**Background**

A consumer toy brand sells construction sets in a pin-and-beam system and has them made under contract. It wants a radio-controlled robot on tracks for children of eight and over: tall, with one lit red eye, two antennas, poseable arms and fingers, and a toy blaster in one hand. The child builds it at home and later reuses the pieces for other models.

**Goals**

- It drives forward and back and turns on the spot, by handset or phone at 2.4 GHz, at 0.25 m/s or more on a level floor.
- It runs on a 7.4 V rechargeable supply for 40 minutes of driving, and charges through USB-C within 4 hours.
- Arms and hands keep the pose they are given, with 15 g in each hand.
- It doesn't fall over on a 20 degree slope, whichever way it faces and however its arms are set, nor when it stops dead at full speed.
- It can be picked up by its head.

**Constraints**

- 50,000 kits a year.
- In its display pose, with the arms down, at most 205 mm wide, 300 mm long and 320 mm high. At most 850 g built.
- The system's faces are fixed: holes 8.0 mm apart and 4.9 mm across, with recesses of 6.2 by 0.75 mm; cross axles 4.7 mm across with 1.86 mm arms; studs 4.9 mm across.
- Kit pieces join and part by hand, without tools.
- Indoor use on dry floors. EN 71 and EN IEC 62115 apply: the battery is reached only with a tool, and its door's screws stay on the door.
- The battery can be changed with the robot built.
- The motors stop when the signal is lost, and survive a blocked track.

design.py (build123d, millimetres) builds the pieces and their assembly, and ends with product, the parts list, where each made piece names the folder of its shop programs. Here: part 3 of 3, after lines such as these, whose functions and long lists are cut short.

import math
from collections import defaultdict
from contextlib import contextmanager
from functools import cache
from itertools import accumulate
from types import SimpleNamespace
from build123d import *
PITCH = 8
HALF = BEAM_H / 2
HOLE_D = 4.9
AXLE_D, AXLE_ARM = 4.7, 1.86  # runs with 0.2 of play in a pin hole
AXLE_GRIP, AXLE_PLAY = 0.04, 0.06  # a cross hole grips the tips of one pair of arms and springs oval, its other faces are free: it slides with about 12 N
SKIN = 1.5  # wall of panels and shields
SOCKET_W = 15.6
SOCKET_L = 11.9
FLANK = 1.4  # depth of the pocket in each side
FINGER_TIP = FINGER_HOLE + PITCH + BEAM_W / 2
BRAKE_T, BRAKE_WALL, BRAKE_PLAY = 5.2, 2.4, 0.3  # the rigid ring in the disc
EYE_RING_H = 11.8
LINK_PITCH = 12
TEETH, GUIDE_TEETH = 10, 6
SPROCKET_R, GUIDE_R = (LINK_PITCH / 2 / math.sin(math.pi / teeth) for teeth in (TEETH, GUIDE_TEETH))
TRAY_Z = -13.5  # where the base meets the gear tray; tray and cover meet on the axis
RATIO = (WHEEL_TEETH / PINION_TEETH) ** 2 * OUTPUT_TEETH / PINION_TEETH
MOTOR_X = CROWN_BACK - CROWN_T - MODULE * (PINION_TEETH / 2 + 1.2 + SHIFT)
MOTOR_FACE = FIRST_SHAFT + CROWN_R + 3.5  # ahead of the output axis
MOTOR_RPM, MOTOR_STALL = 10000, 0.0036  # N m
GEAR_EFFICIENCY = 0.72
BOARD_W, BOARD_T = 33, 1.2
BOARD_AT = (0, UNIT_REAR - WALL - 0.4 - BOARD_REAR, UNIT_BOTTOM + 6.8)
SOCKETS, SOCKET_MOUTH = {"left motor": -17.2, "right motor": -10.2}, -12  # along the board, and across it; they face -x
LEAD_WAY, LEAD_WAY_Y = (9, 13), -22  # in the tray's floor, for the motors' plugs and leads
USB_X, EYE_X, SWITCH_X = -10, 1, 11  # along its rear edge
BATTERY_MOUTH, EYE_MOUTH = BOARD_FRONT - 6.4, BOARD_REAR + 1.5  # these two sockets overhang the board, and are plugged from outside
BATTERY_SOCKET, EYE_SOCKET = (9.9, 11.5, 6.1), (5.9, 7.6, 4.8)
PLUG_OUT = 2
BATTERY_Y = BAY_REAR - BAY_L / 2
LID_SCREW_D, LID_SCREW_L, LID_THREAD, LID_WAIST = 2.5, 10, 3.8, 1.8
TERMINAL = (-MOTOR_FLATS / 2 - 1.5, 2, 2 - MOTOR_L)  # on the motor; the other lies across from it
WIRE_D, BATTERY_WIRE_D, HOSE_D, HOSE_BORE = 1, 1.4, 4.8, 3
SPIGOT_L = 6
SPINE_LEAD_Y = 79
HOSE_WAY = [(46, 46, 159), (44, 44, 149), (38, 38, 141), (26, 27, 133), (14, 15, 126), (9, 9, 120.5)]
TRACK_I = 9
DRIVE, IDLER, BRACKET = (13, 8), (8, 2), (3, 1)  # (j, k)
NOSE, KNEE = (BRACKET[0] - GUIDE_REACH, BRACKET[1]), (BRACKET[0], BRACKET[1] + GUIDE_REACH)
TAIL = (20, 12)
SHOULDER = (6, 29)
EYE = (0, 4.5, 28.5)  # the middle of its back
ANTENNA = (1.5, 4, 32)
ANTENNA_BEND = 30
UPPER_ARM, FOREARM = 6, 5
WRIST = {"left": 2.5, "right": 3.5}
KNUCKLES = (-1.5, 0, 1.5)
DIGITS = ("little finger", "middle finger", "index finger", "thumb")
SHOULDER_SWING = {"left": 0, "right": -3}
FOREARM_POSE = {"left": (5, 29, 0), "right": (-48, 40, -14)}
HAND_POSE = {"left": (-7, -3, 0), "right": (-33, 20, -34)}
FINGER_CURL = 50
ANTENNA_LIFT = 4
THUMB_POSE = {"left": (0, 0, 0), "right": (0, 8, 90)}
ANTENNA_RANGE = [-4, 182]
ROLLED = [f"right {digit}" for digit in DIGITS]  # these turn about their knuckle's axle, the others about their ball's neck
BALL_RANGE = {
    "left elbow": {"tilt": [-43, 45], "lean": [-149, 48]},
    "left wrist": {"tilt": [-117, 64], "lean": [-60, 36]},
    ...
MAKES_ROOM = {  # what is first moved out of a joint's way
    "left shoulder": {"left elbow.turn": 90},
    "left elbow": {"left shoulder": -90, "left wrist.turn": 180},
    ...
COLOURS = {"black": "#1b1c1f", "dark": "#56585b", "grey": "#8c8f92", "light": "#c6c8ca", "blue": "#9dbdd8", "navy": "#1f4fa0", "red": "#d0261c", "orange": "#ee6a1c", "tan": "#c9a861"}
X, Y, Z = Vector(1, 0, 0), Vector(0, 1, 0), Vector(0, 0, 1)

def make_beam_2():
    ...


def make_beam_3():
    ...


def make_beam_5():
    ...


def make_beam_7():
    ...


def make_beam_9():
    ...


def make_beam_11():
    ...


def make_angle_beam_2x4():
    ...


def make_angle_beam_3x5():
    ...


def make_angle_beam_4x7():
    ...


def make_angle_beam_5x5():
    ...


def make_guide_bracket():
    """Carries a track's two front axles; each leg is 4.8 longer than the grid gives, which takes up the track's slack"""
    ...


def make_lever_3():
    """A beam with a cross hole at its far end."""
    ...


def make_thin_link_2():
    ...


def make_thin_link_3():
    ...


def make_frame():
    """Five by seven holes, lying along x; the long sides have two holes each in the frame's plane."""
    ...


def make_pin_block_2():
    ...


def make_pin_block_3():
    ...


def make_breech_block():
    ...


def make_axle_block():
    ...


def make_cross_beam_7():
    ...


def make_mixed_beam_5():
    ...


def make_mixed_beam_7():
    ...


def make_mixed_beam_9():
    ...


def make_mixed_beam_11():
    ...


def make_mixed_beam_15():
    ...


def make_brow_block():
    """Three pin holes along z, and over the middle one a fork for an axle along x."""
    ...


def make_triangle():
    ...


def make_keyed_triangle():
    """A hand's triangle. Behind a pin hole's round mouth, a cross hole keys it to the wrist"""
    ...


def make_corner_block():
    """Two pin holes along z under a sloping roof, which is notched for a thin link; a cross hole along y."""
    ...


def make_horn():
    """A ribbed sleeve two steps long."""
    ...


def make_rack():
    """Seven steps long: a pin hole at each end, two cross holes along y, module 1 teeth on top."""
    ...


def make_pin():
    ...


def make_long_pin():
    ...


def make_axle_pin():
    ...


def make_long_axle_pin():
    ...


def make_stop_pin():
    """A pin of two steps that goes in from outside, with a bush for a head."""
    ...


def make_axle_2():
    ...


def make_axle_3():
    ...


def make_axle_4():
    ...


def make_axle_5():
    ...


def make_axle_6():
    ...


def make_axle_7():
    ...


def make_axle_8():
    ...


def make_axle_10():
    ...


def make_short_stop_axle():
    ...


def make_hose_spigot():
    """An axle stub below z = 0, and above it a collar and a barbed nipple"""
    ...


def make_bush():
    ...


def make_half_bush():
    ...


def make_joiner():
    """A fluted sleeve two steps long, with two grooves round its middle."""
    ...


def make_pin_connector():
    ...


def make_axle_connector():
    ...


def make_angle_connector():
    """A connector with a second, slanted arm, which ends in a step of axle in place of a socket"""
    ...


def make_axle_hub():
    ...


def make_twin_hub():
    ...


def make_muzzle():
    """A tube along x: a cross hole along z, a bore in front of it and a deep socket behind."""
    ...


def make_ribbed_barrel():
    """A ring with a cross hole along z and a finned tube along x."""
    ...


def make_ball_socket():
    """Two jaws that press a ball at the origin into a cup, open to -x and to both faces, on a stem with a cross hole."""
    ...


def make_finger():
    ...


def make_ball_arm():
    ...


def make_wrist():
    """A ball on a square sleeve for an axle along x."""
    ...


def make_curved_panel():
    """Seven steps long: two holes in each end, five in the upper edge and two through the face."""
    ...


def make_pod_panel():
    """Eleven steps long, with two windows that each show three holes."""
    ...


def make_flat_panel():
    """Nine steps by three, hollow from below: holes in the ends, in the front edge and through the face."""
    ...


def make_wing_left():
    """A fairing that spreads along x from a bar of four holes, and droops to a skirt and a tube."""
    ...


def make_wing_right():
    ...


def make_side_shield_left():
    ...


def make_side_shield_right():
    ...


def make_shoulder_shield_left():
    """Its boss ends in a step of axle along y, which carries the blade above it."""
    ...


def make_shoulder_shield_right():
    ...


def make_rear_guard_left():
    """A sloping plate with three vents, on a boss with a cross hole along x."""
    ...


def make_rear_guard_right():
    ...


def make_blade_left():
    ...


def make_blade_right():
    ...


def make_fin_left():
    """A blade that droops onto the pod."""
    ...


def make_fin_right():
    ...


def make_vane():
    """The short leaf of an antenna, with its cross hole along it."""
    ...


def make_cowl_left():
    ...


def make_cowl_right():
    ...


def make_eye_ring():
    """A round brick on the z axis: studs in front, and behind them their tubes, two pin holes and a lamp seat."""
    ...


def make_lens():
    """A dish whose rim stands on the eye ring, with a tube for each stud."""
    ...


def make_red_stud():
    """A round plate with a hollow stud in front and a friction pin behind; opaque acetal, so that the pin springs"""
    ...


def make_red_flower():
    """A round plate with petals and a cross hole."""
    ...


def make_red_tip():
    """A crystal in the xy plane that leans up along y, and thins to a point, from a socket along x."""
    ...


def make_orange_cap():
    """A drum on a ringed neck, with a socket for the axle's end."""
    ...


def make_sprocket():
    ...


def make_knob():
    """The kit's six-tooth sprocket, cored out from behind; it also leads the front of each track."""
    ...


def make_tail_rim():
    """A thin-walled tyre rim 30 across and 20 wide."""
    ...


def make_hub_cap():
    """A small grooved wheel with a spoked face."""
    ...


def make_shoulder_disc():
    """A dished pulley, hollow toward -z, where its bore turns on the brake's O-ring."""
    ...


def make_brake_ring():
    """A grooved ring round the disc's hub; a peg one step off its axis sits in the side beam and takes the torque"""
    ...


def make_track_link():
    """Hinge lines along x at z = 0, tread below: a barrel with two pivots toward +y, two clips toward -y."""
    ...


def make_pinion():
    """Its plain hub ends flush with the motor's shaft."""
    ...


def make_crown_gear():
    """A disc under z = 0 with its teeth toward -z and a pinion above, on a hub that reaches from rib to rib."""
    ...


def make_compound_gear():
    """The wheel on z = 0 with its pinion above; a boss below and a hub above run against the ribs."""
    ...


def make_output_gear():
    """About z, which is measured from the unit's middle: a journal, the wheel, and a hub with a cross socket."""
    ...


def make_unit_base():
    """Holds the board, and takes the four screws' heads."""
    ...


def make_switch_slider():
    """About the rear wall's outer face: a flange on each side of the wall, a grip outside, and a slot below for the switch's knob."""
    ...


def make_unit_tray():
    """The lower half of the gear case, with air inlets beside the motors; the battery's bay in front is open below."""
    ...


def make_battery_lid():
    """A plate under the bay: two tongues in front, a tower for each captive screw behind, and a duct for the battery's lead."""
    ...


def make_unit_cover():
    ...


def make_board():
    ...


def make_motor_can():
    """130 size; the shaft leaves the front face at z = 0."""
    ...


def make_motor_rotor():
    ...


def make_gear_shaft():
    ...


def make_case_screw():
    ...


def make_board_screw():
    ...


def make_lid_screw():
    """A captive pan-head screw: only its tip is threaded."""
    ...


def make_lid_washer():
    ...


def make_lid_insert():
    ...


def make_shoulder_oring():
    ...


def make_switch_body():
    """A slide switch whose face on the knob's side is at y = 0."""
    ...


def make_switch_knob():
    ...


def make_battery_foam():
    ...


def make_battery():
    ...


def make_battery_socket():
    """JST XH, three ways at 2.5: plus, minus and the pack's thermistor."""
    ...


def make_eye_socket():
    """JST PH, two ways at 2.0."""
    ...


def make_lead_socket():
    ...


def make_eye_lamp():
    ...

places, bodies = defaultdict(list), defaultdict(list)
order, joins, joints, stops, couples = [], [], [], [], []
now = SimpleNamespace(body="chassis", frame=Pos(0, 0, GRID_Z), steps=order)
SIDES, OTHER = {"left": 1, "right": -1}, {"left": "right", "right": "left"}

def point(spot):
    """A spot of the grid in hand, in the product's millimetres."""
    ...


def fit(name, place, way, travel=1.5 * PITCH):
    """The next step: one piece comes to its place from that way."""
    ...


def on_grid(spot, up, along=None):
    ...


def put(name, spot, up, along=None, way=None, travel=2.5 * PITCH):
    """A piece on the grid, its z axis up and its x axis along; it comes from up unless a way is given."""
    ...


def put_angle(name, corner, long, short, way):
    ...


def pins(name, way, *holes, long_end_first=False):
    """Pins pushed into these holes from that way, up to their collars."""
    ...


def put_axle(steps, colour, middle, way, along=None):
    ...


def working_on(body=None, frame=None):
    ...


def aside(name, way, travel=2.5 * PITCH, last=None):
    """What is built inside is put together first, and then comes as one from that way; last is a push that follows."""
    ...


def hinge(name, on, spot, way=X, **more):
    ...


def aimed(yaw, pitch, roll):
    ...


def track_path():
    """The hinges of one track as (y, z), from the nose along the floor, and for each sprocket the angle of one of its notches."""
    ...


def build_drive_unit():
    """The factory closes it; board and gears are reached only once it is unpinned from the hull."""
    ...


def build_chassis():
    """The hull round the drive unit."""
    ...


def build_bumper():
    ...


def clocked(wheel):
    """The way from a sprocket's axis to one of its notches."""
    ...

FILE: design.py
def build_guides(side, s):
    """A six-tooth sprocket at the nose and one at the knee; their teeth run between the links' ribs, and keep the track on in a turn."""
    out, track, guides = X * s, TRACK_I * s, {}
    for wheel, spot in (("nose guide", NOSE), ("knee guide", KNEE)):
        with working_on(f"{side} {wheel}"):
            put("Short stop axle tan", (track - 1.5 * s, *spot), out, clocked(wheel), way=-out, travel=3.25 * PITCH)
            guides[wheel] = put("Knob black", (track, *spot), out, clocked(wheel))
            put("Bush tan", (track + s, *spot), out, clocked(wheel))
        hinge(f"{side} {wheel}", "chassis", (track - s, *spot))
    return guides


def build_rails():
    """The track rails with the bumper between them; returns each side's guide sprockets."""
    guides = {}
    for side, s in SIDES.items():
        out = X * s
        pins("Pin black", out, (5 * s, 11, 2))
        pins("Long pin navy", out, (5 * s, 9, 2))
        with aside(f"{side} rail", out):
            put("Beam 11 dark", (6 * s, 1, 2), out, Y)
            pins("Pin black", out, (6 * s, 4, 2))
            put("Beam 2 black", (7 * s, 4, 1), out, Z)
            pins("Long pin navy", -out, (7 * s, 4, 1), long_end_first=True)
            put("Beam 11 dark", (6 * s, -1, 1), out, Y, way=-out)
        if s > 0:
            with aside("bumper", -out):
                build_bumper()
        pins("Long pin navy", out, (6 * s, 5, 2), (6 * s, 7, 2), long_end_first=True)
        put("Pin block 3 blue", (5 * s, 5, 2), -out, Y)
        put("Beam 5 dark", (7 * s, 5, 2), out, Y)
        pins("Pin black", out, (6 * s, 2, 2))
        pins("Long pin navy", out, (6 * s, 0, 1), (6 * s, 2, 1), (6 * s, 3, 2))
        put("Beam 2 black", (7 * s, 0, 1), out, Y)
        put("Beam 3 black", (7 * s, 2, 1), out, Z)
        put("Beam 2 black", (7 * s, 3, 1), out, Z)
        pins("Pin black", out, (7 * s, 1, 1), (7 * s, *BRACKET))
        with aside(f"{side} guide bracket", out):
            put_angle("Guide bracket dark", (8 * s, *BRACKET), -Y, Z, out)
            guides[side] = build_guides(side, s)
        pins("Pin black", -out, (7 * s, 2, 3))
        with aside(f"{side} rail guard", -out):
            put("Mixed beam 5 black", (6 * s, 1, 3), Z, Y)
            pins("Pin black", Z, (6 * s, 1, 3), (6 * s, 3, 3))
            put("Beam 3 black", (6 * s, 1, 4), Z, Y)
    return guides


def build_wheels(side, s):
    out, track = X * s, TRACK_I * s
    driven, idling = clocked("drive"), clocked("idler")
    with working_on(f"{side} drive"):
        put_axle(8, "black", (6.5 * s, *DRIVE), out, driven)
        put("Bush grey", (5 * s, *DRIVE), out, driven, travel=6.5 * PITCH)
    pins("Pin black", out, (5 * s, 10, 10), (5 * s, 12, 10))
    put("Angle beam 3x5 dark", (6 * s, 13, 10), X, -Y, way=out, travel=5.5 * PITCH)
    with working_on(f"{side} drive"):
        put("Bush grey", (7 * s, *DRIVE), out, driven, travel=4.5 * PITCH)
        put("Half bush grey", (7.75 * s, *DRIVE), out, driven, travel=3.5 * PITCH)
        drive = put("Sprocket dark", (track, *DRIVE), out, driven, travel=3 * PITCH)
        put("Orange cap", (track + s, *DRIVE), out, driven)
    with working_on(f"{side} idler"):
        put_axle(7, "grey", (8 * s, *IDLER), out, idling)
        put("Bush grey", (5 * s, *IDLER), -out, idling, travel=1.25 * PITCH)
        put("Half bush tan", (7.75 * s, *IDLER), out, idling, travel=4.5 * PITCH)
        idler = put("Sprocket dark", (track, *IDLER), out, idling, travel=4 * PITCH)
        put("Hub cap black", (track + 1.75 * s, *IDLER), out, idling)
    hinge(f"{side} idler", "chassis", (6 * s, *IDLER))
    return {"drive": drive, "idler": idler}


def build_track(side, s, wheels):
    """Link by link: each one's clips are pressed over the pivots of the one before."""
    hinges, links = track_path()[0], []
    with working_on(frame=Pos(TRACK_I * PITCH * s, 0, 0)):
        for a, b in zip(hinges, hinges[1:] + hinges[:1]):
            heading = math.degrees(math.atan2(b.Y - a.Y, b.X - a.X))
            links.append(fit("Track link", Pos(0, (a.X + b.X) / 2, (a.Y + b.Y) / 2) * Rot(heading, 0, 0), -Z.rotate(Axis.X, heading), PITCH))
    joins.extend([a, b, "snap"] for a, b in zip(links, links[1:] + links[:1]))
    for wheel, spot, teeth in (("idler", IDLER, TEETH), ("idler", DRIVE, TEETH), ("knee guide", KNEE, GUIDE_TEETH), ("nose guide", NOSE, GUIDE_TEETH)):
        centre, reach = point((TRACK_I * s, *spot)), SPROCKET_R if teeth == TEETH else GUIDE_R
        for link, place in zip(links, places["Track link"][-len(links):]):
            if (place.position - centre).length < reach + LINK_PITCH / 2:
                couples.append({"follows": f"{side} {wheel}", "drive": f"{side} drive", "ratio": TEETH / teeth, "between": [wheels[wheel], wheels["drive"]], "belt": link})


def build_deck():
    """The grille and the wings, and two beams that carry the pod."""
    pins("Pin black", Z, (-4, 4, 11), (4, 4, 11))
    with aside("deck", Z):
        put("Beam 9 blue", (-4, 1, 11), Z, X)
        pins("Pin black", Z, (-4, 1, 11), (4, 1, 11), (0, 1, 11))
        pins("Long pin navy", Z, (-2, 1, 11), (2, 1, 11), (-1, 1, 11))
        put("Beam 3 black", (-1, 1, 12), Z, X)
        for s in SIDES.values():
            put_angle("Angle beam 3x5 black", (4 * s, 1, 12), Y, -X * s, Z)
    for s in SIDES.values():
        put("Beam 2 blue", (s, 1, 13), Z, X * s)
    pins("Pin navy", Z, (-3, 1, 12), (3, 1, 12))
    with aside("grille", Z):
        put("Rack dark", (0, 0, 12), -Y, X)
        for side, s in SIDES.items():
            put("Axle hub dark", (2 * s, 0, 13), Z, Y)
            pins("Axle pin navy", X * s, (2 * s, 0, 13), long_end_first=True)
            put("Mixed beam 5 blue", (3 * s, 0, 13), X * s, Y)
            pins("Pin navy", X * s, (3 * s, 2, 13), (3 * s, 4, 13))
            put(f"Wing {OTHER[side]} blue", (4 * s, 4, 13), Z, X * s, way=X * s)
        pins("Pin grey", -Z, (-3, 3, 13), (3, 3, 13))
        put("Beam 7 black", (-3, 3, 12), -Z, X)
    for s in SIDES.values():
        pins("Axle pin black", Z, (3 * s, 10, 10), long_end_first=True)
        pins("Long pin navy", Z, (3 * s, 14, 10))
        put("Beam 11 black", (3 * s, 6, 11), Z, Y)
        pins("Long pin navy", Z, (3 * s, 7, 11), (3 * s, 8, 11))
        put("Beam 3 black", (3 * s, 7, 12), Z, Y)
        for j in (7, 8):
            put("Beam 2 blue", (2 * s, j, 13), Z, X * s)


def build_spine():
    """A post and a strut between four brackets."""
    pins("Pin black", Z, (0, 9, 10), (0, 13, 10))
    with aside("spine", Z):
        put("Mixed beam 9 black", (0, 5, 11), X, Y)
        pins("Long pin navy", X, (0, 6, 11), (0, 8, 11), (0, 12, 11), long_end_first=True)
        put_angle("Angle beam 5x5 black", (1, 8, 11), Y, Z, X)
        put_angle("Angle beam 2x4 black", (1, 6, 11), Z, -Y, X)
        pins("Long pin navy", -X, (1, 8, 12))
        put("Mixed beam 15 black", (0, 8, 12), -X, Z)
        put_angle("Angle beam 5x5 black", (-1, 8, 11), Y, Z, -X)
        put_angle("Angle beam 2x4 black", (-1, 6, 11), Z, -Y, -X)
        with aside("strut", -Y):
            put("Pin connector black", (0, 6, 14), X, Z)
            put_axle(10, "black", (0, 6, 19.5), Z)
            for k in (16.5, 18.5, 20.5, 22.5):
                put("Joiner black", (0, 6, k), Z, travel=(26 - k) * PITCH)
            put("Pin connector black", (0, 6, 25), X, -Z, way=Z)
        put_axle(4, "black", (0, 6, 14), X)
        put_axle(5, "black", (0, 8, 14), X)
        pins("Pin black", Y, (0, 8, 17), (0, 8, 23), (0, 8, 25))
        put("Beam 11 grey", (0, 9, 13), Y, Z)
        put("Beam 3 grey", (-1, 9, 25), Y, X)
    put_axle(10, "black", (0, 5, 11), X)  # locks the spine's foot to both side frames, so that the robot can be lifted by its head
    for side, s in SIDES.items():
        put(f"Cowl {side} blue", (2 * s, 6, 14), X * s, Z)
        put(f"Blade {side} blue", (2 * s, 8, 14), -Y, Z, way=X * s)

def build_pod():
    """The pod on the back, and the tail's axle."""
    for s in SIDES.values():
        pins("Pin black", Z, (3 * s, 16, 11))
        put("Mixed beam 11 black", (3 * s, 10, 12), X, Y, way=Z)
        pins("Pin black", Z, (3 * s, 12, 12), (3 * s, 18, 12))
    with aside("pod", Z):
        put("Mixed beam 7 black", (0, 12, 14), Z, Y)
        pins("Long pin navy", X, (0, 14, 14), (0, 16, 14), long_end_first=True)
        for s in SIDES.values():
            put("Pod panel blue", (s, 14, 14), Z, -Y * s, way=X * s)
    pins("Pin black", Z, (0, 12, 14), (0, 18, 14))
    with aside("ridge", Z):
        put("Rack grey", (0, 15, 15), Z, Y)
        put_axle(5, "grey", (0, 13, 15), X)
        for side, s in SIDES.items():
            put("Axle connector blue", (s, 13, 15), X * s, -Y)
            with aside(f"{side} fin", X * s):
                put("Axle block dark", (2 * s, 13, 15), X * s, Y)
                put_axle(2, "black", (1.5 * s, 14, 15), -X * s)
                put(f"Fin {OTHER[side]} blue", (s, 14, 15), Z, Y, way=-X * s)
    for side, s in SIDES.items():
        pins("Axle pin navy", X * s, (3 * s, 13, 12))
        put("Joiner black", (4.5 * s, 13, 12), X * s)
        pins("Axle pin navy", X * s, (5 * s, 13, 12), long_end_first=True)
        put("Pin block 2 black", (6 * s, 13, 12), X * s, -Z)
    with working_on("tail"):
        for s in SIDES.values():
            out = X * s
            put_axle(7, "grey", (3.5 * s, *TAIL), out)
            if s > 0:
                put("Joiner black", (0, *TAIL), -out, travel=1.25 * PITCH)
            put("Tail rim grey", (4.75 * s, *TAIL), out, travel=4 * PITCH)
            put("Joiner blue", (7 * s, *TAIL), out)
            put_axle(2, "red", (8 * s, *TAIL), out)
            put("Knob grey", (8.5 * s, *TAIL), out)
    hinge("tail", "chassis", (3, *TAIL))


def build_head():
    """Returns the beam under each shoulder."""
    side_beams = {}
    pins("Long pin navy", X, (0, 8, 24), (0, 6, 25), (0, 8, 26), long_end_first=True)
    for s in SIDES.values():
        put_angle("Angle beam 2x4 dark", (s, 8, 25), -Y, -Z, X * s)
    put("Cross beam 7 black", (0, 5, 25), X, Z, way=-Y)
    put_axle(3, "black", (0, 5, 25), X)
    pins("Long pin navy", X, (0, 5, 31), long_end_first=True)
    pins("Pin black", Y, (0, 5, 28), (0, 5, 29))
    for k in (28, 29):
        put("Beam 5 black", (-2, 6, k), Y, X)
    for side, s in SIDES.items():
        with aside(f"{side} cheek", X * s):
            put("Curved panel dark", (s, 7, 26), -Z, Y * s)
            pins("Pin black", Z, (3 * s, 5, 27), (3 * s, 9, 27))
            side_beams[side] = put("Mixed beam 7 black", (3 * s, 4, 28), Z, Y)
            pins("Pin black", Z, (3 * s, 4, 28), (3 * s, 10, 28))
            put("Mixed beam 7 black", (3 * s, 4, 29), Z, Y)
            pins("Pin navy", Z, (3 * s, 5, 29), (3 * s, 9, 29))
            put("Curved panel blue", (s, 7, 31), Z, -Y * s)
    pins("Pin black", Y, (-1, 10, 31), (1, 10, 31))
    pins("Pin black", -Y, *[(i, 4, k) for i in (-1, 1) for k in (26, 31)], (0, 5, 27), (0, 5, 30))
    put("Beam 3 black", (-1, 11, 31), Y, X)
    put("Beam 3 black", (-1, 3, 26), -Y, X)
    eye = on_grid(EYE, -Y, X)
    with aside("eye", -Y), working_on(frame=now.frame * eye):
        back = fit("Eye ring grey", Pos(), Z)
        with aside("lamp", Z):
            front = fit("Eye ring grey", Pos(0, 0, EYE_RING_H), Z)
            led = fit("Eye lamp", Pos(0, 0, 2 * EYE_RING_H - SKIN - 1), -Z, 2.5 * PITCH)
        lens = fit("Lens", Pos(0, 0, 2 * EYE_RING_H), Z)
    joins.extend([[back, front, "press"], [led, front, "glue"], [front, lens, "press"]])
    with aside("brow", -Y):
        put("Brow block blue", (0, 3, 31), -Y, X)
        put("Axle block blue", (0, 3, 32), X, Y, way=Z)
        put_axle(2, "red", (0, 3, 32), X)
        put("Triangle blue", (0, 4, 32), Y, Z, way=Z)
        for side, s in SIDES.items():
            i, j, k = ANTENNA[0] * s, *ANTENNA[1:]
            pin, = pins("Axle pin black", X * s, (i - s, j, k), long_end_first=True)
            with working_on(f"{side} antenna", Pos(point((i, j, k))) * Rot(ANTENNA_LIFT, 0, 0)), aside(f"{side} antenna", X * s):
                knee, slant = Y * 3, Y.rotate(Axis.X, ANTENNA_BEND)
                root = put("Pin connector blue", (0, 0, 0), X, Y)
                put_axle(2, "black", knee / 2, Y)
                stalk = put("Angle connector light", knee, -X, -Y, way=Y)
                joins.append([stalk, put("Vane light", knee + slant * 2, X * s, slant, way=slant), "press"])
            hinge(f"{side} antenna", "chassis", (i, j, k), range=ANTENNA_RANGE, holds_by=[pin, root])
    return side_beams


def put_socket(colour, spot, along, way=Z, travel=2.5 * PITCH):
    return put(f"Ball socket {colour}", spot, Z, along, way, travel)


def ball_joint(name, on, ball_copy, socket):
    """It twists about the ball's neck, or about the ball piece's z axis if it is in ROLLED; the socket's jaws snap over the ball and press it into their cup."""
    kind, _, number = ball_copy.rpartition("-")
    neck = Plane(places[kind][int(number) - 1])
    joints.append({"name": name, "type": "ball", "on": on, "moves": name, "at": list(neck.origin), "axis": list(neck.z_dir if name in ROLLED else neck.x_dir), "range": BALL_RANGE[name], "holds_by": [ball_copy, socket]})
    joins.append([ball_copy, socket, "snap"])


def build_blaster():
    """In the left hand's frame: x ahead, z along the knuckle axle."""
    put("Axle connector dark", (0, 0, 3), Z, X)
    put_axle(5, "black", (3, 0, 3), X)
    put("Joiner black", (2.5, 0, 3), X, travel=4.5 * PITCH)
    put("Muzzle black", (6, 0, 3), Z, X, way=X)
    put_axle(3, "black", (6, 0, 3), Z)
    for k in (2.25, 1.75):
        put("Red flower", (6, 0, k), -Z, X)
    put("Breech block dark", (6, 0, 4), Z, -X)
    pins("Long pin navy", Y, (3, 0, 4), (4, 0, 4), long_end_first=True)
    put_axle(3, "light", (5, 0, 4), Y)
    for s in (1, -1):
        out = Y * s
        put("Beam 2 blue", (3, s, 4), out, X)
        put("Thin link 2 dark", (5, 0.75 * s, 4), out, Z, travel=4 * PITCH)
        put("Half bush light", (5, 1.25 * s, 4), out)
        if s > 0:
            put_axle(4, "light", (5, 0.5, 5), out)
            put("Bush dark", (5, 0, 5), -out, travel=3.5 * PITCH)
    put("Thin link 3 dark", (5, 1.25, 5), Y, X)
    with aside("barrel", -Y):
        put("Axle connector grey", (7, 0, 5), Y, X)
        put("Triangle dark", (7, 0, 5), X, Z, way=Z)
        put_axle(4, "light", (7, 0.5, 5), Y)
        put_axle(4, "black", (9.5, 0, 5), X)
        put("Joiner dark", (9.5, 0, 5), X, travel=3.5 * PITCH)
        put("Bush grey", (11, 0, 5), X)
    put("Thin link 3 dark", (5, -1.25, 5), -Y, X)
    for i in (5, 7):
        put("Ribbed barrel light", (i, 2, 5), Y, -X)


def build_hand(side, s):
    """Three finger sockets, a triangle and the thumb's socket on one axle; returns the wrist and the sockets."""
    thumb = 4 if s > 0 else 2.5
    sockets = [(Vector(2, 0, k), X) for k in KNUCKLES] + [(Vector(0, -2 * s, thumb), -Y * s)]
    put("Keyed triangle grey", (0, 0, 0), X, Y * s)
    copies = [put_socket("grey", sockets[1][0], -X, -Y * s)]
    put_axle(6 if s > 0 else 5, "light", (0, 0, 1 if s > 0 else 0.5), Z)
    copies.insert(0, put_socket("grey", sockets[0][0], -X, -Z))
    copies.append(put_socket("grey", sockets[2][0], -X, travel=3.5 * PITCH))
    if s > 0:
        put("Half bush light", (0, 0, 2.25), Z)
        with aside("blaster", Z):
            build_blaster()
    copies.append(put_socket("grey", sockets[3][0], Y * s))
    steps = round(WRIST[side] - 0.5)
    put_axle(steps, "navy", ((1 - steps) / 2, s, 0), -X)
    if s < 0:
        put("Bush black", (-1, s, 0), -X)
    wrist = put("Wrist light" if s > 0 else "Wrist black", (-WRIST[side], s, 0), Z, X, way=-X)
    return wrist, [(copy, *socket) for copy, socket in zip(copies, sockets)]


def build_arm(side, s, side_beam):
    out, ahead = X * s, Rot(0, 0, -90)
    shoulder, elbow, wrist = f"{side} shoulder", f"{side} elbow", f"{side} wrist"
    groove = on_grid((3 * s, *SHOULDER), out, -Z) * Pos(0, 0, HALF + BRAKE_T / 2)
    with aside(f"{side} brake", out):
        joins.append([fit("Brake ring", groove, out), side_beam, "press"])
        brake = fit("Shoulder O-ring", groove, out)
    with working_on(shoulder, Pos(point((0, *SHOULDER))) * Rot(SHOULDER_SWING[side], 0, 0)):
        pins("Long axle pin navy", out, (3 * s, 0, 0))
        disc = put("Shoulder disc black", (4 * s, 0, 0), out)
        with aside(f"{side} upper arm", out):
            put("Twin hub black", (5 * s, 0, -2), X, Z)
            put("Lever 3 black", (4 * s, 0, -4), -out, Z)
            pins("Pin black", out, (4 * s, 0, -4))
            pins("Axle pin navy", out, (4 * s, 0, -3))
            ball_arm = put("Ball arm blue", (5 * s, 0, -UPPER_ARM), out, Z)
            put("Axle connector dark", (6 * s, 0, -2), out, Z)
            put_axle(2, "navy", (6 * s, 0, -0.5), Z)
            put("Axle connector dark", (6 * s, 0, 0), Z, -out)
            pins("Pin navy", Y, (5 * s, 0, -2))
            with aside(f"{side} shoulder shield", Y):
                put("Pin block 3 black", (5 * s, 1, 0), Y, -Z)
                pins("Axle pin navy", out, (5 * s, 1, -1))
                guard = put(f"Shoulder shield {side} grey", (6 * s, 1, -1), out, Y)
                joins.append([guard, put(f"Blade {side} grey", (6 * s, 1, 0), out, Y, way=Z), "press"])
                pins("Axle pin navy", Y, (5 * s, 1, 0))
                put("Red tip", (5 * s, 2, 0), X, Y, way=Y)
        elbow_at = point((5 * s, 0, -UPPER_ARM))
    hinge(shoulder, "chassis", (3 * s, *SHOULDER), holds_by=[brake, disc])
    with working_on(elbow, Pos(elbow_at) * ahead * aimed(*FOREARM_POSE[side])):
        with aside(f"{side} forearm", X):
            upper = put_socket("blue", (0, 0, 0), X)
            put_axle(2, "red", (2, 0, 0), Z)
            put("Thin link 2 dark", (2, 0, -0.75), -Z, X)
            put_axle(2, "red", (3, 0, 0), Z)
            lower = put_socket("black", (FOREARM, 0, 0), -X)
            put("Thin link 2 dark", (2, 0, 0.75), Z, X)
            if s > 0:
                fit("Hose spigot black", Pos(FOREARM * PITCH - SOCKET_L + HALF, SOCKET_W / 2 - FLANK, 0) * Rot(-90, 0, 0), Y)
        ball_joint(elbow, shoulder, ball_arm, upper)
        wrist_at, forearm = point((FOREARM, 0, 0)), now.frame * Pos(FOREARM * PITCH, 0, 0)
    hand = Pos(wrist_at) * ahead * aimed(*HAND_POSE[side]) * Pos(WRIST[side] * PITCH, -s * PITCH, 0)
    with working_on(wrist, forearm):
        with aside(f"{side} hand", X), working_on(frame=hand):
            wrist_ball, sockets = build_hand(side, s)
        ball_joint(wrist, elbow, wrist_ball, lower)
    for digit, (socket, spot, way) in zip(DIGITS, sockets):
        pose = aimed(*THUMB_POSE[side]) if digit == "thumb" else aimed(-s * FINGER_CURL, 0, 0)
        with working_on(f"{side} {digit}", hand * on_grid(spot, Z, way)):
            finger = fit("Finger grey", pose, X)
            ball_joint(f"{side} {digit}", wrist, finger, socket)


def build_robot():
    """Every step in turn; returns each side's sprockets."""
    build_drive_unit()
    build_chassis()
    guides = build_rails()
    wheels = {side: build_wheels(side, s) | guides[side] for side, s in SIDES.items()}
    build_deck()
    build_spine()
    build_pod()
    side_beams = build_head()
    for side, s in SIDES.items():
        build_arm(side, s, side_beams[side])
    for side, s in SIDES.items():
        build_track(side, s, wheels[side])
    return wheels


def seats(part):
    """The middle, axis and kind of the gripping land of each hole in a piece."""
    found = {}
    for face in part.faces().filter_by(GeomType.CYLINDER):
        kind = {round(HOLE_D / 2, 3): "pin", round((AXLE_D - AXLE_GRIP) / 2, 3): "axle"}.get(round(face.radius or 0, 3))
        if kind:
            axis = face.axis_of_rotation
            middle = axis.position + axis.direction * (face.center() - axis.position).dot(axis.direction)
            found[tuple(round(v) for v in middle)] = middle, axis.direction, kind
    return list(found.values())


def shanks(shape):
    """What a piece has along its z axis to go into holes: from, to (in grid steps) and kind."""
    if shape.startswith("axle_") and shape[5:].isdigit():
        return [(-int(shape[5:]) / 2, int(shape[5:]) / 2, "axle")]
    return {
        "pin": [(-1, 1, "pin")], "long_pin": [(-1, 2, "pin")], "stop_pin": [(-2, 0, "pin")], "red_stud": [(-1, 0, "pin")],
        "axle_pin": [(-1, 0, "pin"), (0, 1, "axle")], "long_axle_pin": [(-1, 0, "pin"), (0, 2, "axle")],
        "short_stop_axle": [(0, 3, "axle")], "hose_spigot": [(-0.75, 0, "axle")],
        "axle_hub": [(-1.5, -0.5, "axle")], "twin_hub": [(-1.5, -0.5, "axle"), (0.5, 1.5, "axle")],
    }.get(shape, [])


def shape_of(name):
    """Pieces that differ only in colour share a shape and a mould."""
    words = name.lower().replace("-", "").split()
    return "_".join(words[:-1] if words[-1] in COLOURS else words)


def kit_joins(shapes):
    """An axle is pressed into each cross hole that it reaches; a pin's lip snaps into the last hole, and it grips the others."""
    lands = {shape: seats(part) for shape, part in shapes.items()}
    copies = [(f"{name}-{n + 1}", shape_of(name), place) for name, spots in places.items() for n, place in enumerate(spots)]
    holes = [(copy, (place * Pos(middle)).position, (place * Pos(middle + axis)).position, kind) for copy, shape, place in copies for middle, axis, kind in lands[shape]]
    found = {}
    for copy, shape, place in copies:
        origin, plane = place.position, Plane(place)
        for start, end, kind in shanks(shape):
            lips = [z * PITCH for z in (start, end) if z and kind == "pin"]
            for other, middle, ahead, hole in holes:
                offset = middle - origin
                z = offset.dot(plane.z_dir)
                if other != copy and hole == kind and start * PITCH - 1 < z < end * PITCH + 1 and offset.cross(plane.z_dir).length < 0.1 and (ahead - middle).cross(plane.z_dir).length < 0.01:
                    found[copy, other] = "snap" if any(abs(z - lip) < HALF + 1 for lip in lips) else "press"
    return [[*pair, how] for pair, how in found.items()]


# ---------------------------------------------------------------- leads and hose

def lead(*way, d=WIRE_D):
    """A red and a black wire side by side; each point of the way comes with the step from its middle to the red one."""
    return [{"d": d, "finish": f"{colour} plastic", "through": [["chassis", list(Vector(spot) + Vector(apart) * s)] for spot, apart in way]} for colour, s in (("red", 1), ("black", -1))]


def leads():
    """From the plugs: through the lid's duct to the battery, round the base and up through the tray to the motors, and over the unit and up the spine to the eye."""
    unit, eye = point((0, *DRIVE)), point(EYE)
    board = Vector(BOARD_AT) + Z * BOARD_T
    x, y, z = (axis * 0.6 for axis in (X, Y, Z))

    def in_unit(*way):
        return [(unit + spot, apart) for spot, apart in way]

    def to_motor(side, loop, rise, height):
        """Its loop in the base is 55 long, so that fingers reach the plug with the gear case held beside it."""
        s, (across, apart, back) = SIDES[side], TERMINAL
        plug, terminal = board + Vector(SOCKET_MOUTH - PLUG_OUT, SOCKETS[f"{side} motor"], EYE_SOCKET[2] / 2), Vector(s * (MOTOR_X - across), back - MOTOR_FACE, 0)
        out, turn, lane = loop
        slack = [(plug, Y), (plug - X * 2, Y), ((out, plug.Y + 5, -16.5), x), ((out, turn - 5, -15.5), x), ((-12, turn, -15), -y), ((lane, turn - 6, -15), -x), ((lane, LEAD_WAY_Y + 3, -14.5), -x), ((lane, rise, -9), -x)]
        over = [((lane, rise - 2, 3), -x), ((0, -34, height), -x), ((0, -40, height + 0.5), -x), ((s * 4, -51.5, 13), y), ((s * 13, -56.5, 13), y), ((s * 20, -59.5, 9), y)]
        return in_unit(*slack, *over, (terminal + X * s * 3, z), (terminal, Z * apart))

    front, poles = board + Vector(0, BATTERY_MOUTH - PLUG_OUT, BATTERY_SOCKET[2] / 2), X * 2.5
    duct = [front, front - Y * 4, Vector(0, BATTERY_Y + 6, TRAY_Z - 2.8), Vector(0, BATTERY_Y + 2, TRAY_Z)]
    rear = board + Vector(EYE_X, EYE_MOUTH + PLUG_OUT, EYE_SOCKET[2] / 2)
    over = in_unit((rear, -X), (rear + Y * 3, -X), ((-2, 28, -10), -x), ((-12, 24.5, 10), -x), ((-16, 22, 21), -x), ((-16, 14, 24), -x), ((-16, -12, 24), -x), ((-15, -21, 28), -x))
    climb = [(Vector(0, SPINE_LEAD_Y, height), -x) for height in (117, 140, 190, 215)]
    head = [(eye + spot, apart) for spot, apart in (((2, 34, -11.5), -x), ((6, 14, -11.5), -x), ((6, 3, -11), -x), ((3.5, -3, -6), -x), ((0.5, -7.5, -1), -x), ((0, -12, 0), -x), ((0, 6.5 - 2 * EYE_RING_H, 0), X * -1.27))]
    return [
        *lead(*in_unit(*[(spot - poles / 2, -poles / 2) for spot in duct]), d=BATTERY_WIRE_D),
        {"d": WIRE_D, "finish": "white plastic", "through": [["chassis", list(unit + spot + poles)] for spot in duct]},  # the thermistor's wire
        *lead(*to_motor("left", (-23.5, -1, 1.6), LEAD_WAY_Y - 3, 9)),
        *lead(*to_motor("right", (-20, -4.5, -1.6), LEAD_WAY_Y - 1, 10.5)),
        *lead(*over, (Vector(-7, 80, 106), -x), *climb, *head),
    ]


def hose():
    """From its spigot on the left forearm down through three beams, in which it slides, into the front panel."""
    spigot = places["Hose spigot black"][0]
    start, out = ((spigot * Pos(0, 0, z)).position for z in (1, SPIGOT_L))
    down = [point((1, 1, k)) for k in (13.6, 13, 12, 10.5, 9.5, 8.6)]
    return {"d": HOSE_D, "finish": "#3fc0e0 plastic", "through": [["left elbow", list(start)], ["left elbow", list(out)], *[["chassis", list(spot)] for spot in (*HOSE_WAY, *down)]]}


# ---------------------------------------------------------------- the product

MOTOR = "brushed DC motor 130, 7.4 V, 10000 rpm, 1 A stalled, with PTC, suppressor and knurled shaft"
SLIDE_SWITCH = "slide switch JS102011SAQN with detent, 0.3 A"
BOUGHT = {
    "Motor can": {"bought": MOTOR, "finish": "zinc steel", "grams": 16},
    "Motor rotor": {"bought": MOTOR, "finish": "steel", "grams": 0.8},
    "Gear shaft": {"bought": "ISO2338 2x16"},
    "Case screw": {"bought": "TAPPING 2.9x25"},
    "Board screw": {"bought": "TAPPING 2.2x6.5"},
    "Lid screw": {"bought": "captive pan-head screw M2.5x10, waisted", "finish": "zinc steel", "grams": 0.5, "threads": [{"male": True, "d": LID_SCREW_D, "pitch": 0.45, "from": [0, 0, LID_THREAD - LID_SCREW_L], "to": [0, 0, -LID_SCREW_L]}]},
    "Lid washer": {"bought": "polyester retaining washer for M2.5, 2.1 x 4.4 x 0.3", "finish": "white plastic", "grams": 0.01, "flexible": True},
    "Lid insert": {"bought": "INSERT M2.5x4"},
    "Shoulder O-ring": {"bought": "ORING 17.5x1.5"},
    "Switch body": {"bought": SLIDE_SWITCH, "finish": "zinc steel", "grams": 0.3},
    "Switch knob": {"bought": SLIDE_SWITCH, "finish": "black plastic", "grams": 0.02},
    "Battery": {"bought": "lithium-ion polymer battery, 2 cells, 7.4 V 800 mAh, with protection and balancing circuit and 10k thermistor", "finish": "blue plastic", "grams": 46},
    "Battery foam": {"bought": "self-adhesive foam tape 12 x 4", "material": "foam", "finish": "black rubber", "grams": 0.2},
    "Battery socket": {"bought": "JST XH side-entry socket with plug, 3 ways, 3 A", "finish": "white plastic", "grams": 0.4},
    "Eye socket": {"bought": "JST PH side-entry socket with plug, 2 ways, 2 A", "finish": "white plastic", "grams": 0.2},
    "Lead socket": {"bought": "JST PH side-entry socket with plug, 2 ways, 2 A", "finish": "white plastic", "grams": 0.2},
    "Eye lamp": {"bought": "LED 5", "finish": "clear"},
}
PLAIN = {"Brake ring": "black", "Battery lid": "black", "Track link": "black", "Unit base": "black", "Unit tray": "black", "Unit cover": "black", "Pinion": "light", "Crown gear": "light", "Compound gear": "light", "Output gear": "orange", "Red stud": "red"}
TINTED = {"Lens": "red", "Red flower": "red", "Red tip": "red", "Orange cap": "orange"}


def material(shape):
    """Acetal for pins, axles, links and gears, PC for what is see-through, and ABS for the rest."""
    if shanks(shape) and not shape.endswith("hub") or shape.endswith(("track_link", "pinion", "gear")):
        return "acetal (POM)"
    return "PC" if shape in map(shape_of, TINTED) else "ABS"


def piece(name):
    if name in BOUGHT:
        return BOUGHT[name]
    if name == "Board":
        return {"folder": "board", "material": "FR4", "finish": "green"}
    finish = f"{COLOURS[(PLAIN | TINTED).get(name) or name.split()[-1]]} {'clear' if name == 'Lens' else 'plastic'}"
    return {"folder": shape_of(name), "material": material(shape_of(name)), "finish": finish}


if __name__ == "__main__":
    sprockets = build_robot()
    shapes = {
        "angle_beam_2x4": make_angle_beam_2x4(),
        "angle_beam_3x5": make_angle_beam_3x5(),
        "angle_beam_4x7": make_angle_beam_4x7(),
        "angle_beam_5x5": make_angle_beam_5x5(),
        "angle_connector": make_angle_connector(),
        "axle_10": make_axle_10(),
        "axle_2": make_axle_2(),
        "axle_3": make_axle_3(),
        "axle_4": make_axle_4(),
        "axle_5": make_axle_5(),
        "axle_6": make_axle_6(),
        "axle_7": make_axle_7(),
        "axle_8": make_axle_8(),
        "axle_block": make_axle_block(),
        "axle_connector": make_axle_connector(),
        "axle_hub": make_axle_hub(),
        "axle_pin": make_axle_pin(),
        "ball_arm": make_ball_arm(),
        "ball_socket": make_ball_socket(),
        "battery": make_battery(),
        "battery_foam": make_battery_foam(),
        "battery_lid": make_battery_lid(),
        "battery_socket": make_battery_socket(),
        "beam_11": make_beam_11(),
        "beam_2": make_beam_2(),
        "beam_3": make_beam_3(),
        "beam_5": make_beam_5(),
        "beam_7": make_beam_7(),
        "beam_9": make_beam_9(),
        "blade_left": make_blade_left(),
        "blade_right": make_blade_right(),
        "board": make_board(),
        "board_screw": make_board_screw(),
        "brake_ring": make_brake_ring(),
        "breech_block": make_breech_block(),
        "brow_block": make_brow_block(),
        "bush": make_bush(),
        "case_screw": make_case_screw(),
        "compound_gear": make_compound_gear(),
        "corner_block": make_corner_block(),
        "cowl_left": make_cowl_left(),
        "cowl_right": make_cowl_right(),
        "cross_beam_7": make_cross_beam_7(),
        "crown_gear": make_crown_gear(),
        "curved_panel": make_curved_panel(),
        "eye_lamp": make_eye_lamp(),
        "eye_ring": make_eye_ring(),
        "eye_socket": make_eye_socket(),
        "fin_left": make_fin_left(),
        "fin_right": make_fin_right(),
        "finger": make_finger(),
        "flat_panel": make_flat_panel(),
        "frame": make_frame(),
        "gear_shaft": make_gear_shaft(),
        "guide_bracket": make_guide_bracket(),
        "half_bush": make_half_bush(),
        "horn": make_horn(),
        "hose_spigot": make_hose_spigot(),
        "hub_cap": make_hub_cap(),
        "joiner": make_joiner(),
        "keyed_triangle": make_keyed_triangle(),
        "knob": make_knob(),
        "lead_socket": make_lead_socket(),
        "lens": make_lens(),
        "lever_3": make_lever_3(),
        "lid_insert": make_lid_insert(),
        "lid_screw": make_lid_screw(),
        "lid_washer": make_lid_washer(),
        "long_axle_pin": make_long_axle_pin(),
        "long_pin": make_long_pin(),
        "mixed_beam_11": make_mixed_beam_11(),
        "mixed_beam_15": make_mixed_beam_15(),
        "mixed_beam_5": make_mixed_beam_5(),
        "mixed_beam_7": make_mixed_beam_7(),
        "mixed_beam_9": make_mixed_beam_9(),
        "motor_can": make_motor_can(),
        "motor_rotor": make_motor_rotor(),
        "muzzle": make_muzzle(),
        "orange_cap": make_orange_cap(),
        "output_gear": make_output_gear(),
        "pin": make_pin(),
        "pin_block_2": make_pin_block_2(),
        "pin_block_3": make_pin_block_3(),
        "pin_connector": make_pin_connector(),
        "pinion": make_pinion(),
        "pod_panel": make_pod_panel(),
        "rack": make_rack(),
        "rear_guard_left": make_rear_guard_left(),
        "rear_guard_right": make_rear_guard_right(),
        "red_flower": make_red_flower(),
        "red_stud": make_red_stud(),
        "red_tip": make_red_tip(),
        "ribbed_barrel": make_ribbed_barrel(),
        "short_stop_axle": make_short_stop_axle(),
        "shoulder_disc": make_shoulder_disc(),
        "shoulder_oring": make_shoulder_oring(),
        "shoulder_shield_left": make_shoulder_shield_left(),
        "shoulder_shield_right": make_shoulder_shield_right(),
        "side_shield_left": make_side_shield_left(),
        "side_shield_right": make_side_shield_right(),
        "sprocket": make_sprocket(),
        "stop_pin": make_stop_pin(),
        "switch_body": make_switch_body(),
        "switch_knob": make_switch_knob(),
        "switch_slider": make_switch_slider(),
        "tail_rim": make_tail_rim(),
        "thin_link_2": make_thin_link_2(),
        "thin_link_3": make_thin_link_3(),
        "track_link": make_track_link(),
        "triangle": make_triangle(),
        "twin_hub": make_twin_hub(),
        "unit_base": make_unit_base(),
        "unit_cover": make_unit_cover(),
        "unit_tray": make_unit_tray(),
        "vane": make_vane(),
        "wing_left": make_wing_left(),
        "wing_right": make_wing_right(),
        "wrist": make_wrist(),
    }
    assembly = Compound(children=[
        *[place * shapes["unit_base"] for place in places["Unit base"]],  # Unit base
        *[place * shapes["board"] for place in places["Board"]],  # Board
        *[place * shapes["lead_socket"] for place in places["Lead socket"]],  # Lead socket
        *[place * shapes["eye_socket"] for place in places["Eye socket"]],  # Eye socket
        *[place * shapes["battery_socket"] for place in places["Battery socket"]],  # Battery socket
        *[place * shapes["switch_body"] for place in places["Switch body"]],  # Switch body
        *[place * shapes["switch_knob"] for place in places["Switch knob"]],  # Switch knob
        *[place * shapes["board_screw"] for place in places["Board screw"]],  # Board screw
        *[place * shapes["switch_slider"] for place in places["Switch slider grey"]],  # Switch slider grey
        *[place * shapes["unit_tray"] for place in places["Unit tray"]],  # Unit tray
        *[place * shapes["lid_insert"] for place in places["Lid insert"]],  # Lid insert
        *[place * shapes["output_gear"] for place in places["Output gear"]],  # Output gear
        *[place * shapes["gear_shaft"] for place in places["Gear shaft"]],  # Gear shaft
        *[place * shapes["compound_gear"] for place in places["Compound gear"]],  # Compound gear
        *[place * shapes["crown_gear"] for place in places["Crown gear"]],  # Crown gear
        *[place * shapes["motor_can"] for place in places["Motor can"]],  # Motor can
        *[place * shapes["motor_rotor"] for place in places["Motor rotor"]],  # Motor rotor
        *[place * shapes["pinion"] for place in places["Pinion"]],  # Pinion
        *[place * shapes["unit_cover"] for place in places["Unit cover"]],  # Unit cover
        *[place * shapes["battery_foam"] for place in places["Battery foam"]],  # Battery foam
        *[place * shapes["case_screw"] for place in places["Case screw"]],  # Case screw
        *[place * shapes["battery"] for place in places["Battery"]],  # Battery
        *[place * shapes["battery_lid"] for place in places["Battery lid"]],  # Battery lid
        *[place * shapes["lid_washer"] for place in places["Lid washer"]],  # Lid washer
        *[place * shapes["lid_screw"] for place in places["Lid screw"]],  # Lid screw
        *[place * shapes["long_pin"] for place in places["Long pin navy"]],  # Long pin navy
        *[place * shapes["cross_beam_7"] for place in places["Cross beam 7 dark"]],  # Cross beam 7 dark
        *[place * shapes["cross_beam_7"] for place in places["Cross beam 7 blue"]],  # Cross beam 7 blue
        *[place * shapes["pin"] for place in places["Pin black"]],  # Pin black
        *[place * shapes["frame"] for place in places["Frame black"]],  # Frame black
        *[place * shapes["beam_2"] for place in places["Beam 2 black"]],  # Beam 2 black
        *[place * shapes["beam_5"] for place in places["Beam 5 black"]],  # Beam 5 black
        *[place * shapes["angle_beam_4x7"] for place in places["Angle beam 4x7 black"]],  # Angle beam 4x7 black
        *[place * shapes["curved_panel"] for place in places["Curved panel blue"]],  # Curved panel blue
        *[place * shapes["stop_pin"] for place in places["Stop pin black"]],  # Stop pin black
        *[place * shapes["pin"] for place in places["Pin navy"]],  # Pin navy
        *[place * shapes["axle_pin"] for place in places["Axle pin grey"]],  # Axle pin grey
        *[place * shapes["angle_beam_2x4"] for place in places["Angle beam 2x4 dark"]],  # Angle beam 2x4 dark
        *[place * shapes["side_shield_left"] for place in places["Side shield left dark"]],  # Side shield left dark
        *[place * shapes["axle_pin"] for place in places["Axle pin navy"]],  # Axle pin navy
        *[place * shapes["axle_connector"] for place in places["Axle connector blue"]],  # Axle connector blue
        *[place * shapes["axle_4"] for place in places["Axle 4 orange"]],  # Axle 4 orange
        *[place * shapes["axle_block"] for place in places["Axle block grey"]],  # Axle block grey
        *[place * shapes["half_bush"] for place in places["Half bush grey"]],  # Half bush grey
        *[place * shapes["rear_guard_left"] for place in places["Rear guard left blue"]],  # Rear guard left blue
        *[place * shapes["side_shield_right"] for place in places["Side shield right dark"]],  # Side shield right dark
        *[place * shapes["rear_guard_right"] for place in places["Rear guard right blue"]],  # Rear guard right blue
        *[place * shapes["beam_11"] for place in places["Beam 11 dark"]],  # Beam 11 dark
        *[place * shapes["flat_panel"] for place in places["Flat panel blue"]],  # Flat panel blue
        *[place * shapes["corner_block"] for place in places["Corner block blue"]],  # Corner block blue
        *[place * shapes["axle_2"] for place in places["Axle 2 black"]],  # Axle 2 black
        *[place * shapes["thin_link_2"] for place in places["Thin link 2 blue"]],  # Thin link 2 blue
        *[place * shapes["axle_connector"] for place in places["Axle connector black"]],  # Axle connector black
        *[place * shapes["horn"] for place in places["Horn grey"]],  # Horn grey
        *[place * shapes["wing_right"] for place in places["Wing right blue"]],  # Wing right blue
        *[place * shapes["wing_left"] for place in places["Wing left blue"]],  # Wing left blue
        *[place * shapes["red_stud"] for place in places["Red stud"]],  # Red stud
        *[place * shapes["pin_block_3"] for place in places["Pin block 3 blue"]],  # Pin block 3 blue
        *[place * shapes["beam_5"] for place in places["Beam 5 dark"]],  # Beam 5 dark
        *[place * shapes["beam_3"] for place in places["Beam 3 black"]],  # Beam 3 black
        *[place * shapes["guide_bracket"] for place in places["Guide bracket dark"]],  # Guide bracket dark
        *[place * shapes["short_stop_axle"] for place in places["Short stop axle tan"]],  # Short stop axle tan
        *[place * shapes["knob"] for place in places["Knob black"]],  # Knob black
        *[place * shapes["bush"] for place in places["Bush tan"]],  # Bush tan
        *[place * shapes["mixed_beam_5"] for place in places["Mixed beam 5 black"]],  # Mixed beam 5 black
        *[place * shapes["axle_8"] for place in places["Axle 8 black"]],  # Axle 8 black
        *[place * shapes["bush"] for place in places["Bush grey"]],  # Bush grey
        *[place * shapes["angle_beam_3x5"] for place in places["Angle beam 3x5 dark"]],  # Angle beam 3x5 dark
        *[place * shapes["sprocket"] for place in places["Sprocket dark"]],  # Sprocket dark
        *[place * shapes["orange_cap"] for place in places["Orange cap"]],  # Orange cap
        *[place * shapes["axle_7"] for place in places["Axle 7 grey"]],  # Axle 7 grey
        *[place * shapes["half_bush"] for place in places["Half bush tan"]],  # Half bush tan
        *[place * shapes["hub_cap"] for place in places["Hub cap black"]],  # Hub cap black
        *[place * shapes["beam_9"] for place in places["Beam 9 blue"]],  # Beam 9 blue
        *[place * shapes["angle_beam_3x5"] for place in places["Angle beam 3x5 black"]],  # Angle beam 3x5 black
        *[place * shapes["beam_2"] for place in places["Beam 2 blue"]],  # Beam 2 blue
        *[place * shapes["rack"] for place in places["Rack dark"]],  # Rack dark
        *[place * shapes["axle_hub"] for place in places["Axle hub dark"]],  # Axle hub dark
        *[place * shapes["mixed_beam_5"] for place in places["Mixed beam 5 blue"]],  # Mixed beam 5 blue
        *[place * shapes["pin"] for place in places["Pin grey"]],  # Pin grey
        *[place * shapes["beam_7"] for place in places["Beam 7 black"]],  # Beam 7 black

        *[place * shapes["axle_pin"] for place in places["Axle pin black"]],  # Axle pin black
        *[place * shapes["beam_11"] for place in places["Beam 11 black"]],  # Beam 11 black
        *[place * shapes["mixed_beam_9"] for place in places["Mixed beam 9 black"]],  # Mixed beam 9 black
        *[place * shapes["angle_beam_5x5"] for place in places["Angle beam 5x5 black"]],  # Angle beam 5x5 black
        *[place * shapes["angle_beam_2x4"] for place in places["Angle beam 2x4 black"]],  # Angle beam 2x4 black
        *[place * shapes["mixed_beam_15"] for place in places["Mixed beam 15 black"]],  # Mixed beam 15 black
        *[place * shapes["pin_connector"] for place in places["Pin connector black"]],  # Pin connector black
        *[place * shapes["axle_10"] for place in places["Axle 10 black"]],  # Axle 10 black
        *[place * shapes["joiner"] for place in places["Joiner black"]],  # Joiner black
        *[place * shapes["axle_4"] for place in places["Axle 4 black"]],  # Axle 4 black
        *[place * shapes["axle_5"] for place in places["Axle 5 black"]],  # Axle 5 black
        *[place * shapes["beam_11"] for place in places["Beam 11 grey"]],  # Beam 11 grey
        *[place * shapes["beam_3"] for place in places["Beam 3 grey"]],  # Beam 3 grey
        *[place * shapes["cowl_left"] for place in places["Cowl left blue"]],  # Cowl left blue
        *[place * shapes["blade_left"] for place in places["Blade left blue"]],  # Blade left blue
        *[place * shapes["cowl_right"] for place in places["Cowl right blue"]],  # Cowl right blue
        *[place * shapes["blade_right"] for place in places["Blade right blue"]],  # Blade right blue
        *[place * shapes["mixed_beam_11"] for place in places["Mixed beam 11 black"]],  # Mixed beam 11 black
        *[place * shapes["mixed_beam_7"] for place in places["Mixed beam 7 black"]],  # Mixed beam 7 black
        *[place * shapes["pod_panel"] for place in places["Pod panel blue"]],  # Pod panel blue
        *[place * shapes["rack"] for place in places["Rack grey"]],  # Rack grey
        *[place * shapes["axle_5"] for place in places["Axle 5 grey"]],  # Axle 5 grey
        *[place * shapes["axle_block"] for place in places["Axle block dark"]],  # Axle block dark
        *[place * shapes["fin_right"] for place in places["Fin right blue"]],  # Fin right blue
        *[place * shapes["fin_left"] for place in places["Fin left blue"]],  # Fin left blue
        *[place * shapes["pin_block_2"] for place in places["Pin block 2 black"]],  # Pin block 2 black
        *[place * shapes["tail_rim"] for place in places["Tail rim grey"]],  # Tail rim grey
        *[place * shapes["joiner"] for place in places["Joiner blue"]],  # Joiner blue
        *[place * shapes["axle_2"] for place in places["Axle 2 red"]],  # Axle 2 red
        *[place * shapes["knob"] for place in places["Knob grey"]],  # Knob grey
        *[place * shapes["cross_beam_7"] for place in places["Cross beam 7 black"]],  # Cross beam 7 black
        *[place * shapes["axle_3"] for place in places["Axle 3 black"]],  # Axle 3 black
        *[place * shapes["curved_panel"] for place in places["Curved panel dark"]],  # Curved panel dark
        *[place * shapes["eye_ring"] for place in places["Eye ring grey"]],  # Eye ring grey
        *[place * shapes["eye_lamp"] for place in places["Eye lamp"]],  # Eye lamp
        *[place * shapes["lens"] for place in places["Lens"]],  # Lens
        *[place * shapes["brow_block"] for place in places["Brow block blue"]],  # Brow block blue
        *[place * shapes["axle_block"] for place in places["Axle block blue"]],  # Axle block blue
        *[place * shapes["triangle"] for place in places["Triangle blue"]],  # Triangle blue
        *[place * shapes["pin_connector"] for place in places["Pin connector blue"]],  # Pin connector blue
        *[place * shapes["angle_connector"] for place in places["Angle connector light"]],  # Angle connector light
        *[place * shapes["vane"] for place in places["Vane light"]],  # Vane light
        *[place * shapes["brake_ring"] for place in places["Brake ring"]],  # Brake ring
        *[place * shapes["shoulder_oring"] for place in places["Shoulder O-ring"]],  # Shoulder O-ring
        *[place * shapes["long_axle_pin"] for place in places["Long axle pin navy"]],  # Long axle pin navy
        *[place * shapes["shoulder_disc"] for place in places["Shoulder disc black"]],  # Shoulder disc black
        *[place * shapes["twin_hub"] for place in places["Twin hub black"]],  # Twin hub black
        *[place * shapes["lever_3"] for place in places["Lever 3 black"]],  # Lever 3 black
        *[place * shapes["ball_arm"] for place in places["Ball arm blue"]],  # Ball arm blue
        *[place * shapes["axle_connector"] for place in places["Axle connector dark"]],  # Axle connector dark
        *[place * shapes["axle_2"] for place in places["Axle 2 navy"]],  # Axle 2 navy
        *[place * shapes["pin_block_3"] for place in places["Pin block 3 black"]],  # Pin block 3 black
        *[place * shapes["shoulder_shield_left"] for place in places["Shoulder shield left grey"]],  # Shoulder shield left grey
        *[place * shapes["blade_left"] for place in places["Blade left grey"]],  # Blade left grey
        *[place * shapes["red_tip"] for place in places["Red tip"]],  # Red tip
        *[place * shapes["ball_socket"] for place in places["Ball socket blue"]],  # Ball socket blue
        *[place * shapes["thin_link_2"] for place in places["Thin link 2 dark"]],  # Thin link 2 dark
        *[place * shapes["ball_socket"] for place in places["Ball socket black"]],  # Ball socket black
        *[place * shapes["hose_spigot"] for place in places["Hose spigot black"]],  # Hose spigot black
        *[place * shapes["keyed_triangle"] for place in places["Keyed triangle grey"]],  # Keyed triangle grey
        *[place * shapes["ball_socket"] for place in places["Ball socket grey"]],  # Ball socket grey
        *[place * shapes["axle_6"] for place in places["Axle 6 light"]],  # Axle 6 light
        *[place * shapes["half_bush"] for place in places["Half bush light"]],  # Half bush light
        *[place * shapes["muzzle"] for place in places["Muzzle black"]],  # Muzzle black
        *[place * shapes["red_flower"] for place in places["Red flower"]],  # Red flower
        *[place * shapes["breech_block"] for place in places["Breech block dark"]],  # Breech block dark
        *[place * shapes["axle_3"] for place in places["Axle 3 light"]],  # Axle 3 light
        *[place * shapes["axle_4"] for place in places["Axle 4 light"]],  # Axle 4 light
        *[place * shapes["bush"] for place in places["Bush dark"]],  # Bush dark
        *[place * shapes["thin_link_3"] for place in places["Thin link 3 dark"]],  # Thin link 3 dark
        *[place * shapes["axle_connector"] for place in places["Axle connector grey"]],  # Axle connector grey
        *[place * shapes["triangle"] for place in places["Triangle dark"]],  # Triangle dark
        *[place * shapes["joiner"] for place in places["Joiner dark"]],  # Joiner dark
        *[place * shapes["ribbed_barrel"] for place in places["Ribbed barrel light"]],  # Ribbed barrel light
        *[place * shapes["wrist"] for place in places["Wrist light"]],  # Wrist light
        *[place * shapes["finger"] for place in places["Finger grey"]],  # Finger grey
        *[place * shapes["shoulder_shield_right"] for place in places["Shoulder shield right grey"]],  # Shoulder shield right grey
        *[place * shapes["blade_right"] for place in places["Blade right grey"]],  # Blade right grey
        *[place * shapes["axle_5"] for place in places["Axle 5 light"]],  # Axle 5 light
        *[place * shapes["axle_3"] for place in places["Axle 3 navy"]],  # Axle 3 navy
        *[place * shapes["bush"] for place in places["Bush black"]],  # Bush black
        *[place * shapes["wrist"] for place in places["Wrist black"]],  # Wrist black
        *[place * shapes["track_link"] for place in places["Track link"]],  # Track link
    ])

    product = {
        "name": "Tracked building-block robot",
        "yearly": 50000,
        "pieces": {name: piece(name) for name in places},
        "bodies": dict(bodies),
        "joins": joins + kit_joins(shapes),
        "joints": [joint | ({"after": MAKES_ROOM[joint["name"]]} if joint["name"] in MAKES_ROOM else {}) for joint in joints],
        "stops": stops,
        "couples": couples,
        # The speed is that without load, 0.39 m/s. The controller ramps it over 0.5 s, and the bridges limit the current to 1 A.
        "drives": [{"joint": f"{side} drive", "by": [f"Motor can-{n}", f"Motor rotor-{n}"], "rated": 0.035, "peak": round(MOTOR_STALL * RATIO * GEAR_EFFICIENCY, 2), "speed": round(MOTOR_RPM * 6 / RATIO)} for n, side in enumerate(SIDES, 1)],
        "tools": [{"on": f"Finger grey-{n}", "at": list((places["Finger grey"][n - 1] * Pos(FINGER_TIP, 0)).position), "payload_kg": 0.015} for n in (2, 6)],
        # Battery rail: the pack, 7.4 V, 2.2 A at most, by its lead to the board; then the 2.5 A fuse and the transistor that the slide switch works, which cuts all but the charger.
        # The pack's thermistor: by the third wire of that lead to the charger, which stops when the pack is hot or cold.
        # Left and right motor: from the two bridges of the DRV8848, each by its own lead; a shunt limits each to 1 A, and by it, read through a low-pass, the controller cuts a stalled motor after 0.5 s. No brakes or encoders.
        # 3.3 V rail: the regulator on the board, 0.15 A, for the radio module and the eye's LED (8 mA, by the lead up the spine), which is also the status light.
        # 5 V rail: the USB-C socket, 0.6 A, for the step-up charger only, which gives the pack 0.3 A.
        "cables": [*leads(), hose()],
        "rolls": {"along": [0, -1, 0], "wheels": [[f"{side} idler", wheels["idler"]] for side, wheels in sprockets.items()], "driven_by": "left idler"},
        "order": order,
        # Only the tracks are driven; a hand sets arms, fingers, antennas and tail.
        "show": [
            {"light": True, "move": {"left antenna": 50, "right antenna": 50}, "seconds": 0.6},
            {"move": {"left drive": 540, "right drive": 540}, "seconds": 1.6, "steady": True},
            {"move": {"right shoulder": -75, "left shoulder": -25, **{f"right {digit}.turn": -50 for digit in DIGITS[:3]}}, "seconds": 1},
            {"move": {"right elbow.lean": 35, "right wrist.turn": 60, "left elbow.turn": 35, "left wrist.tilt": -20, "tail": 180}, "seconds": 1},
            {"move": {"right shoulder": 0, "left shoulder": 0, "right elbow.lean": 0, "right wrist.turn": 0, "left elbow.turn": 0, "left wrist.tilt": 0, **{f"right {digit}.turn": 0 for digit in DIGITS[:3]}}, "seconds": 1},
            {"move": {"left drive": 0, "right drive": 0, "left antenna": 0, "right antenna": 0}, "seconds": 1.4},
        ],
        "spec": {"grams": 750, "size": [184, None, None], "volts": 7.4},
    }
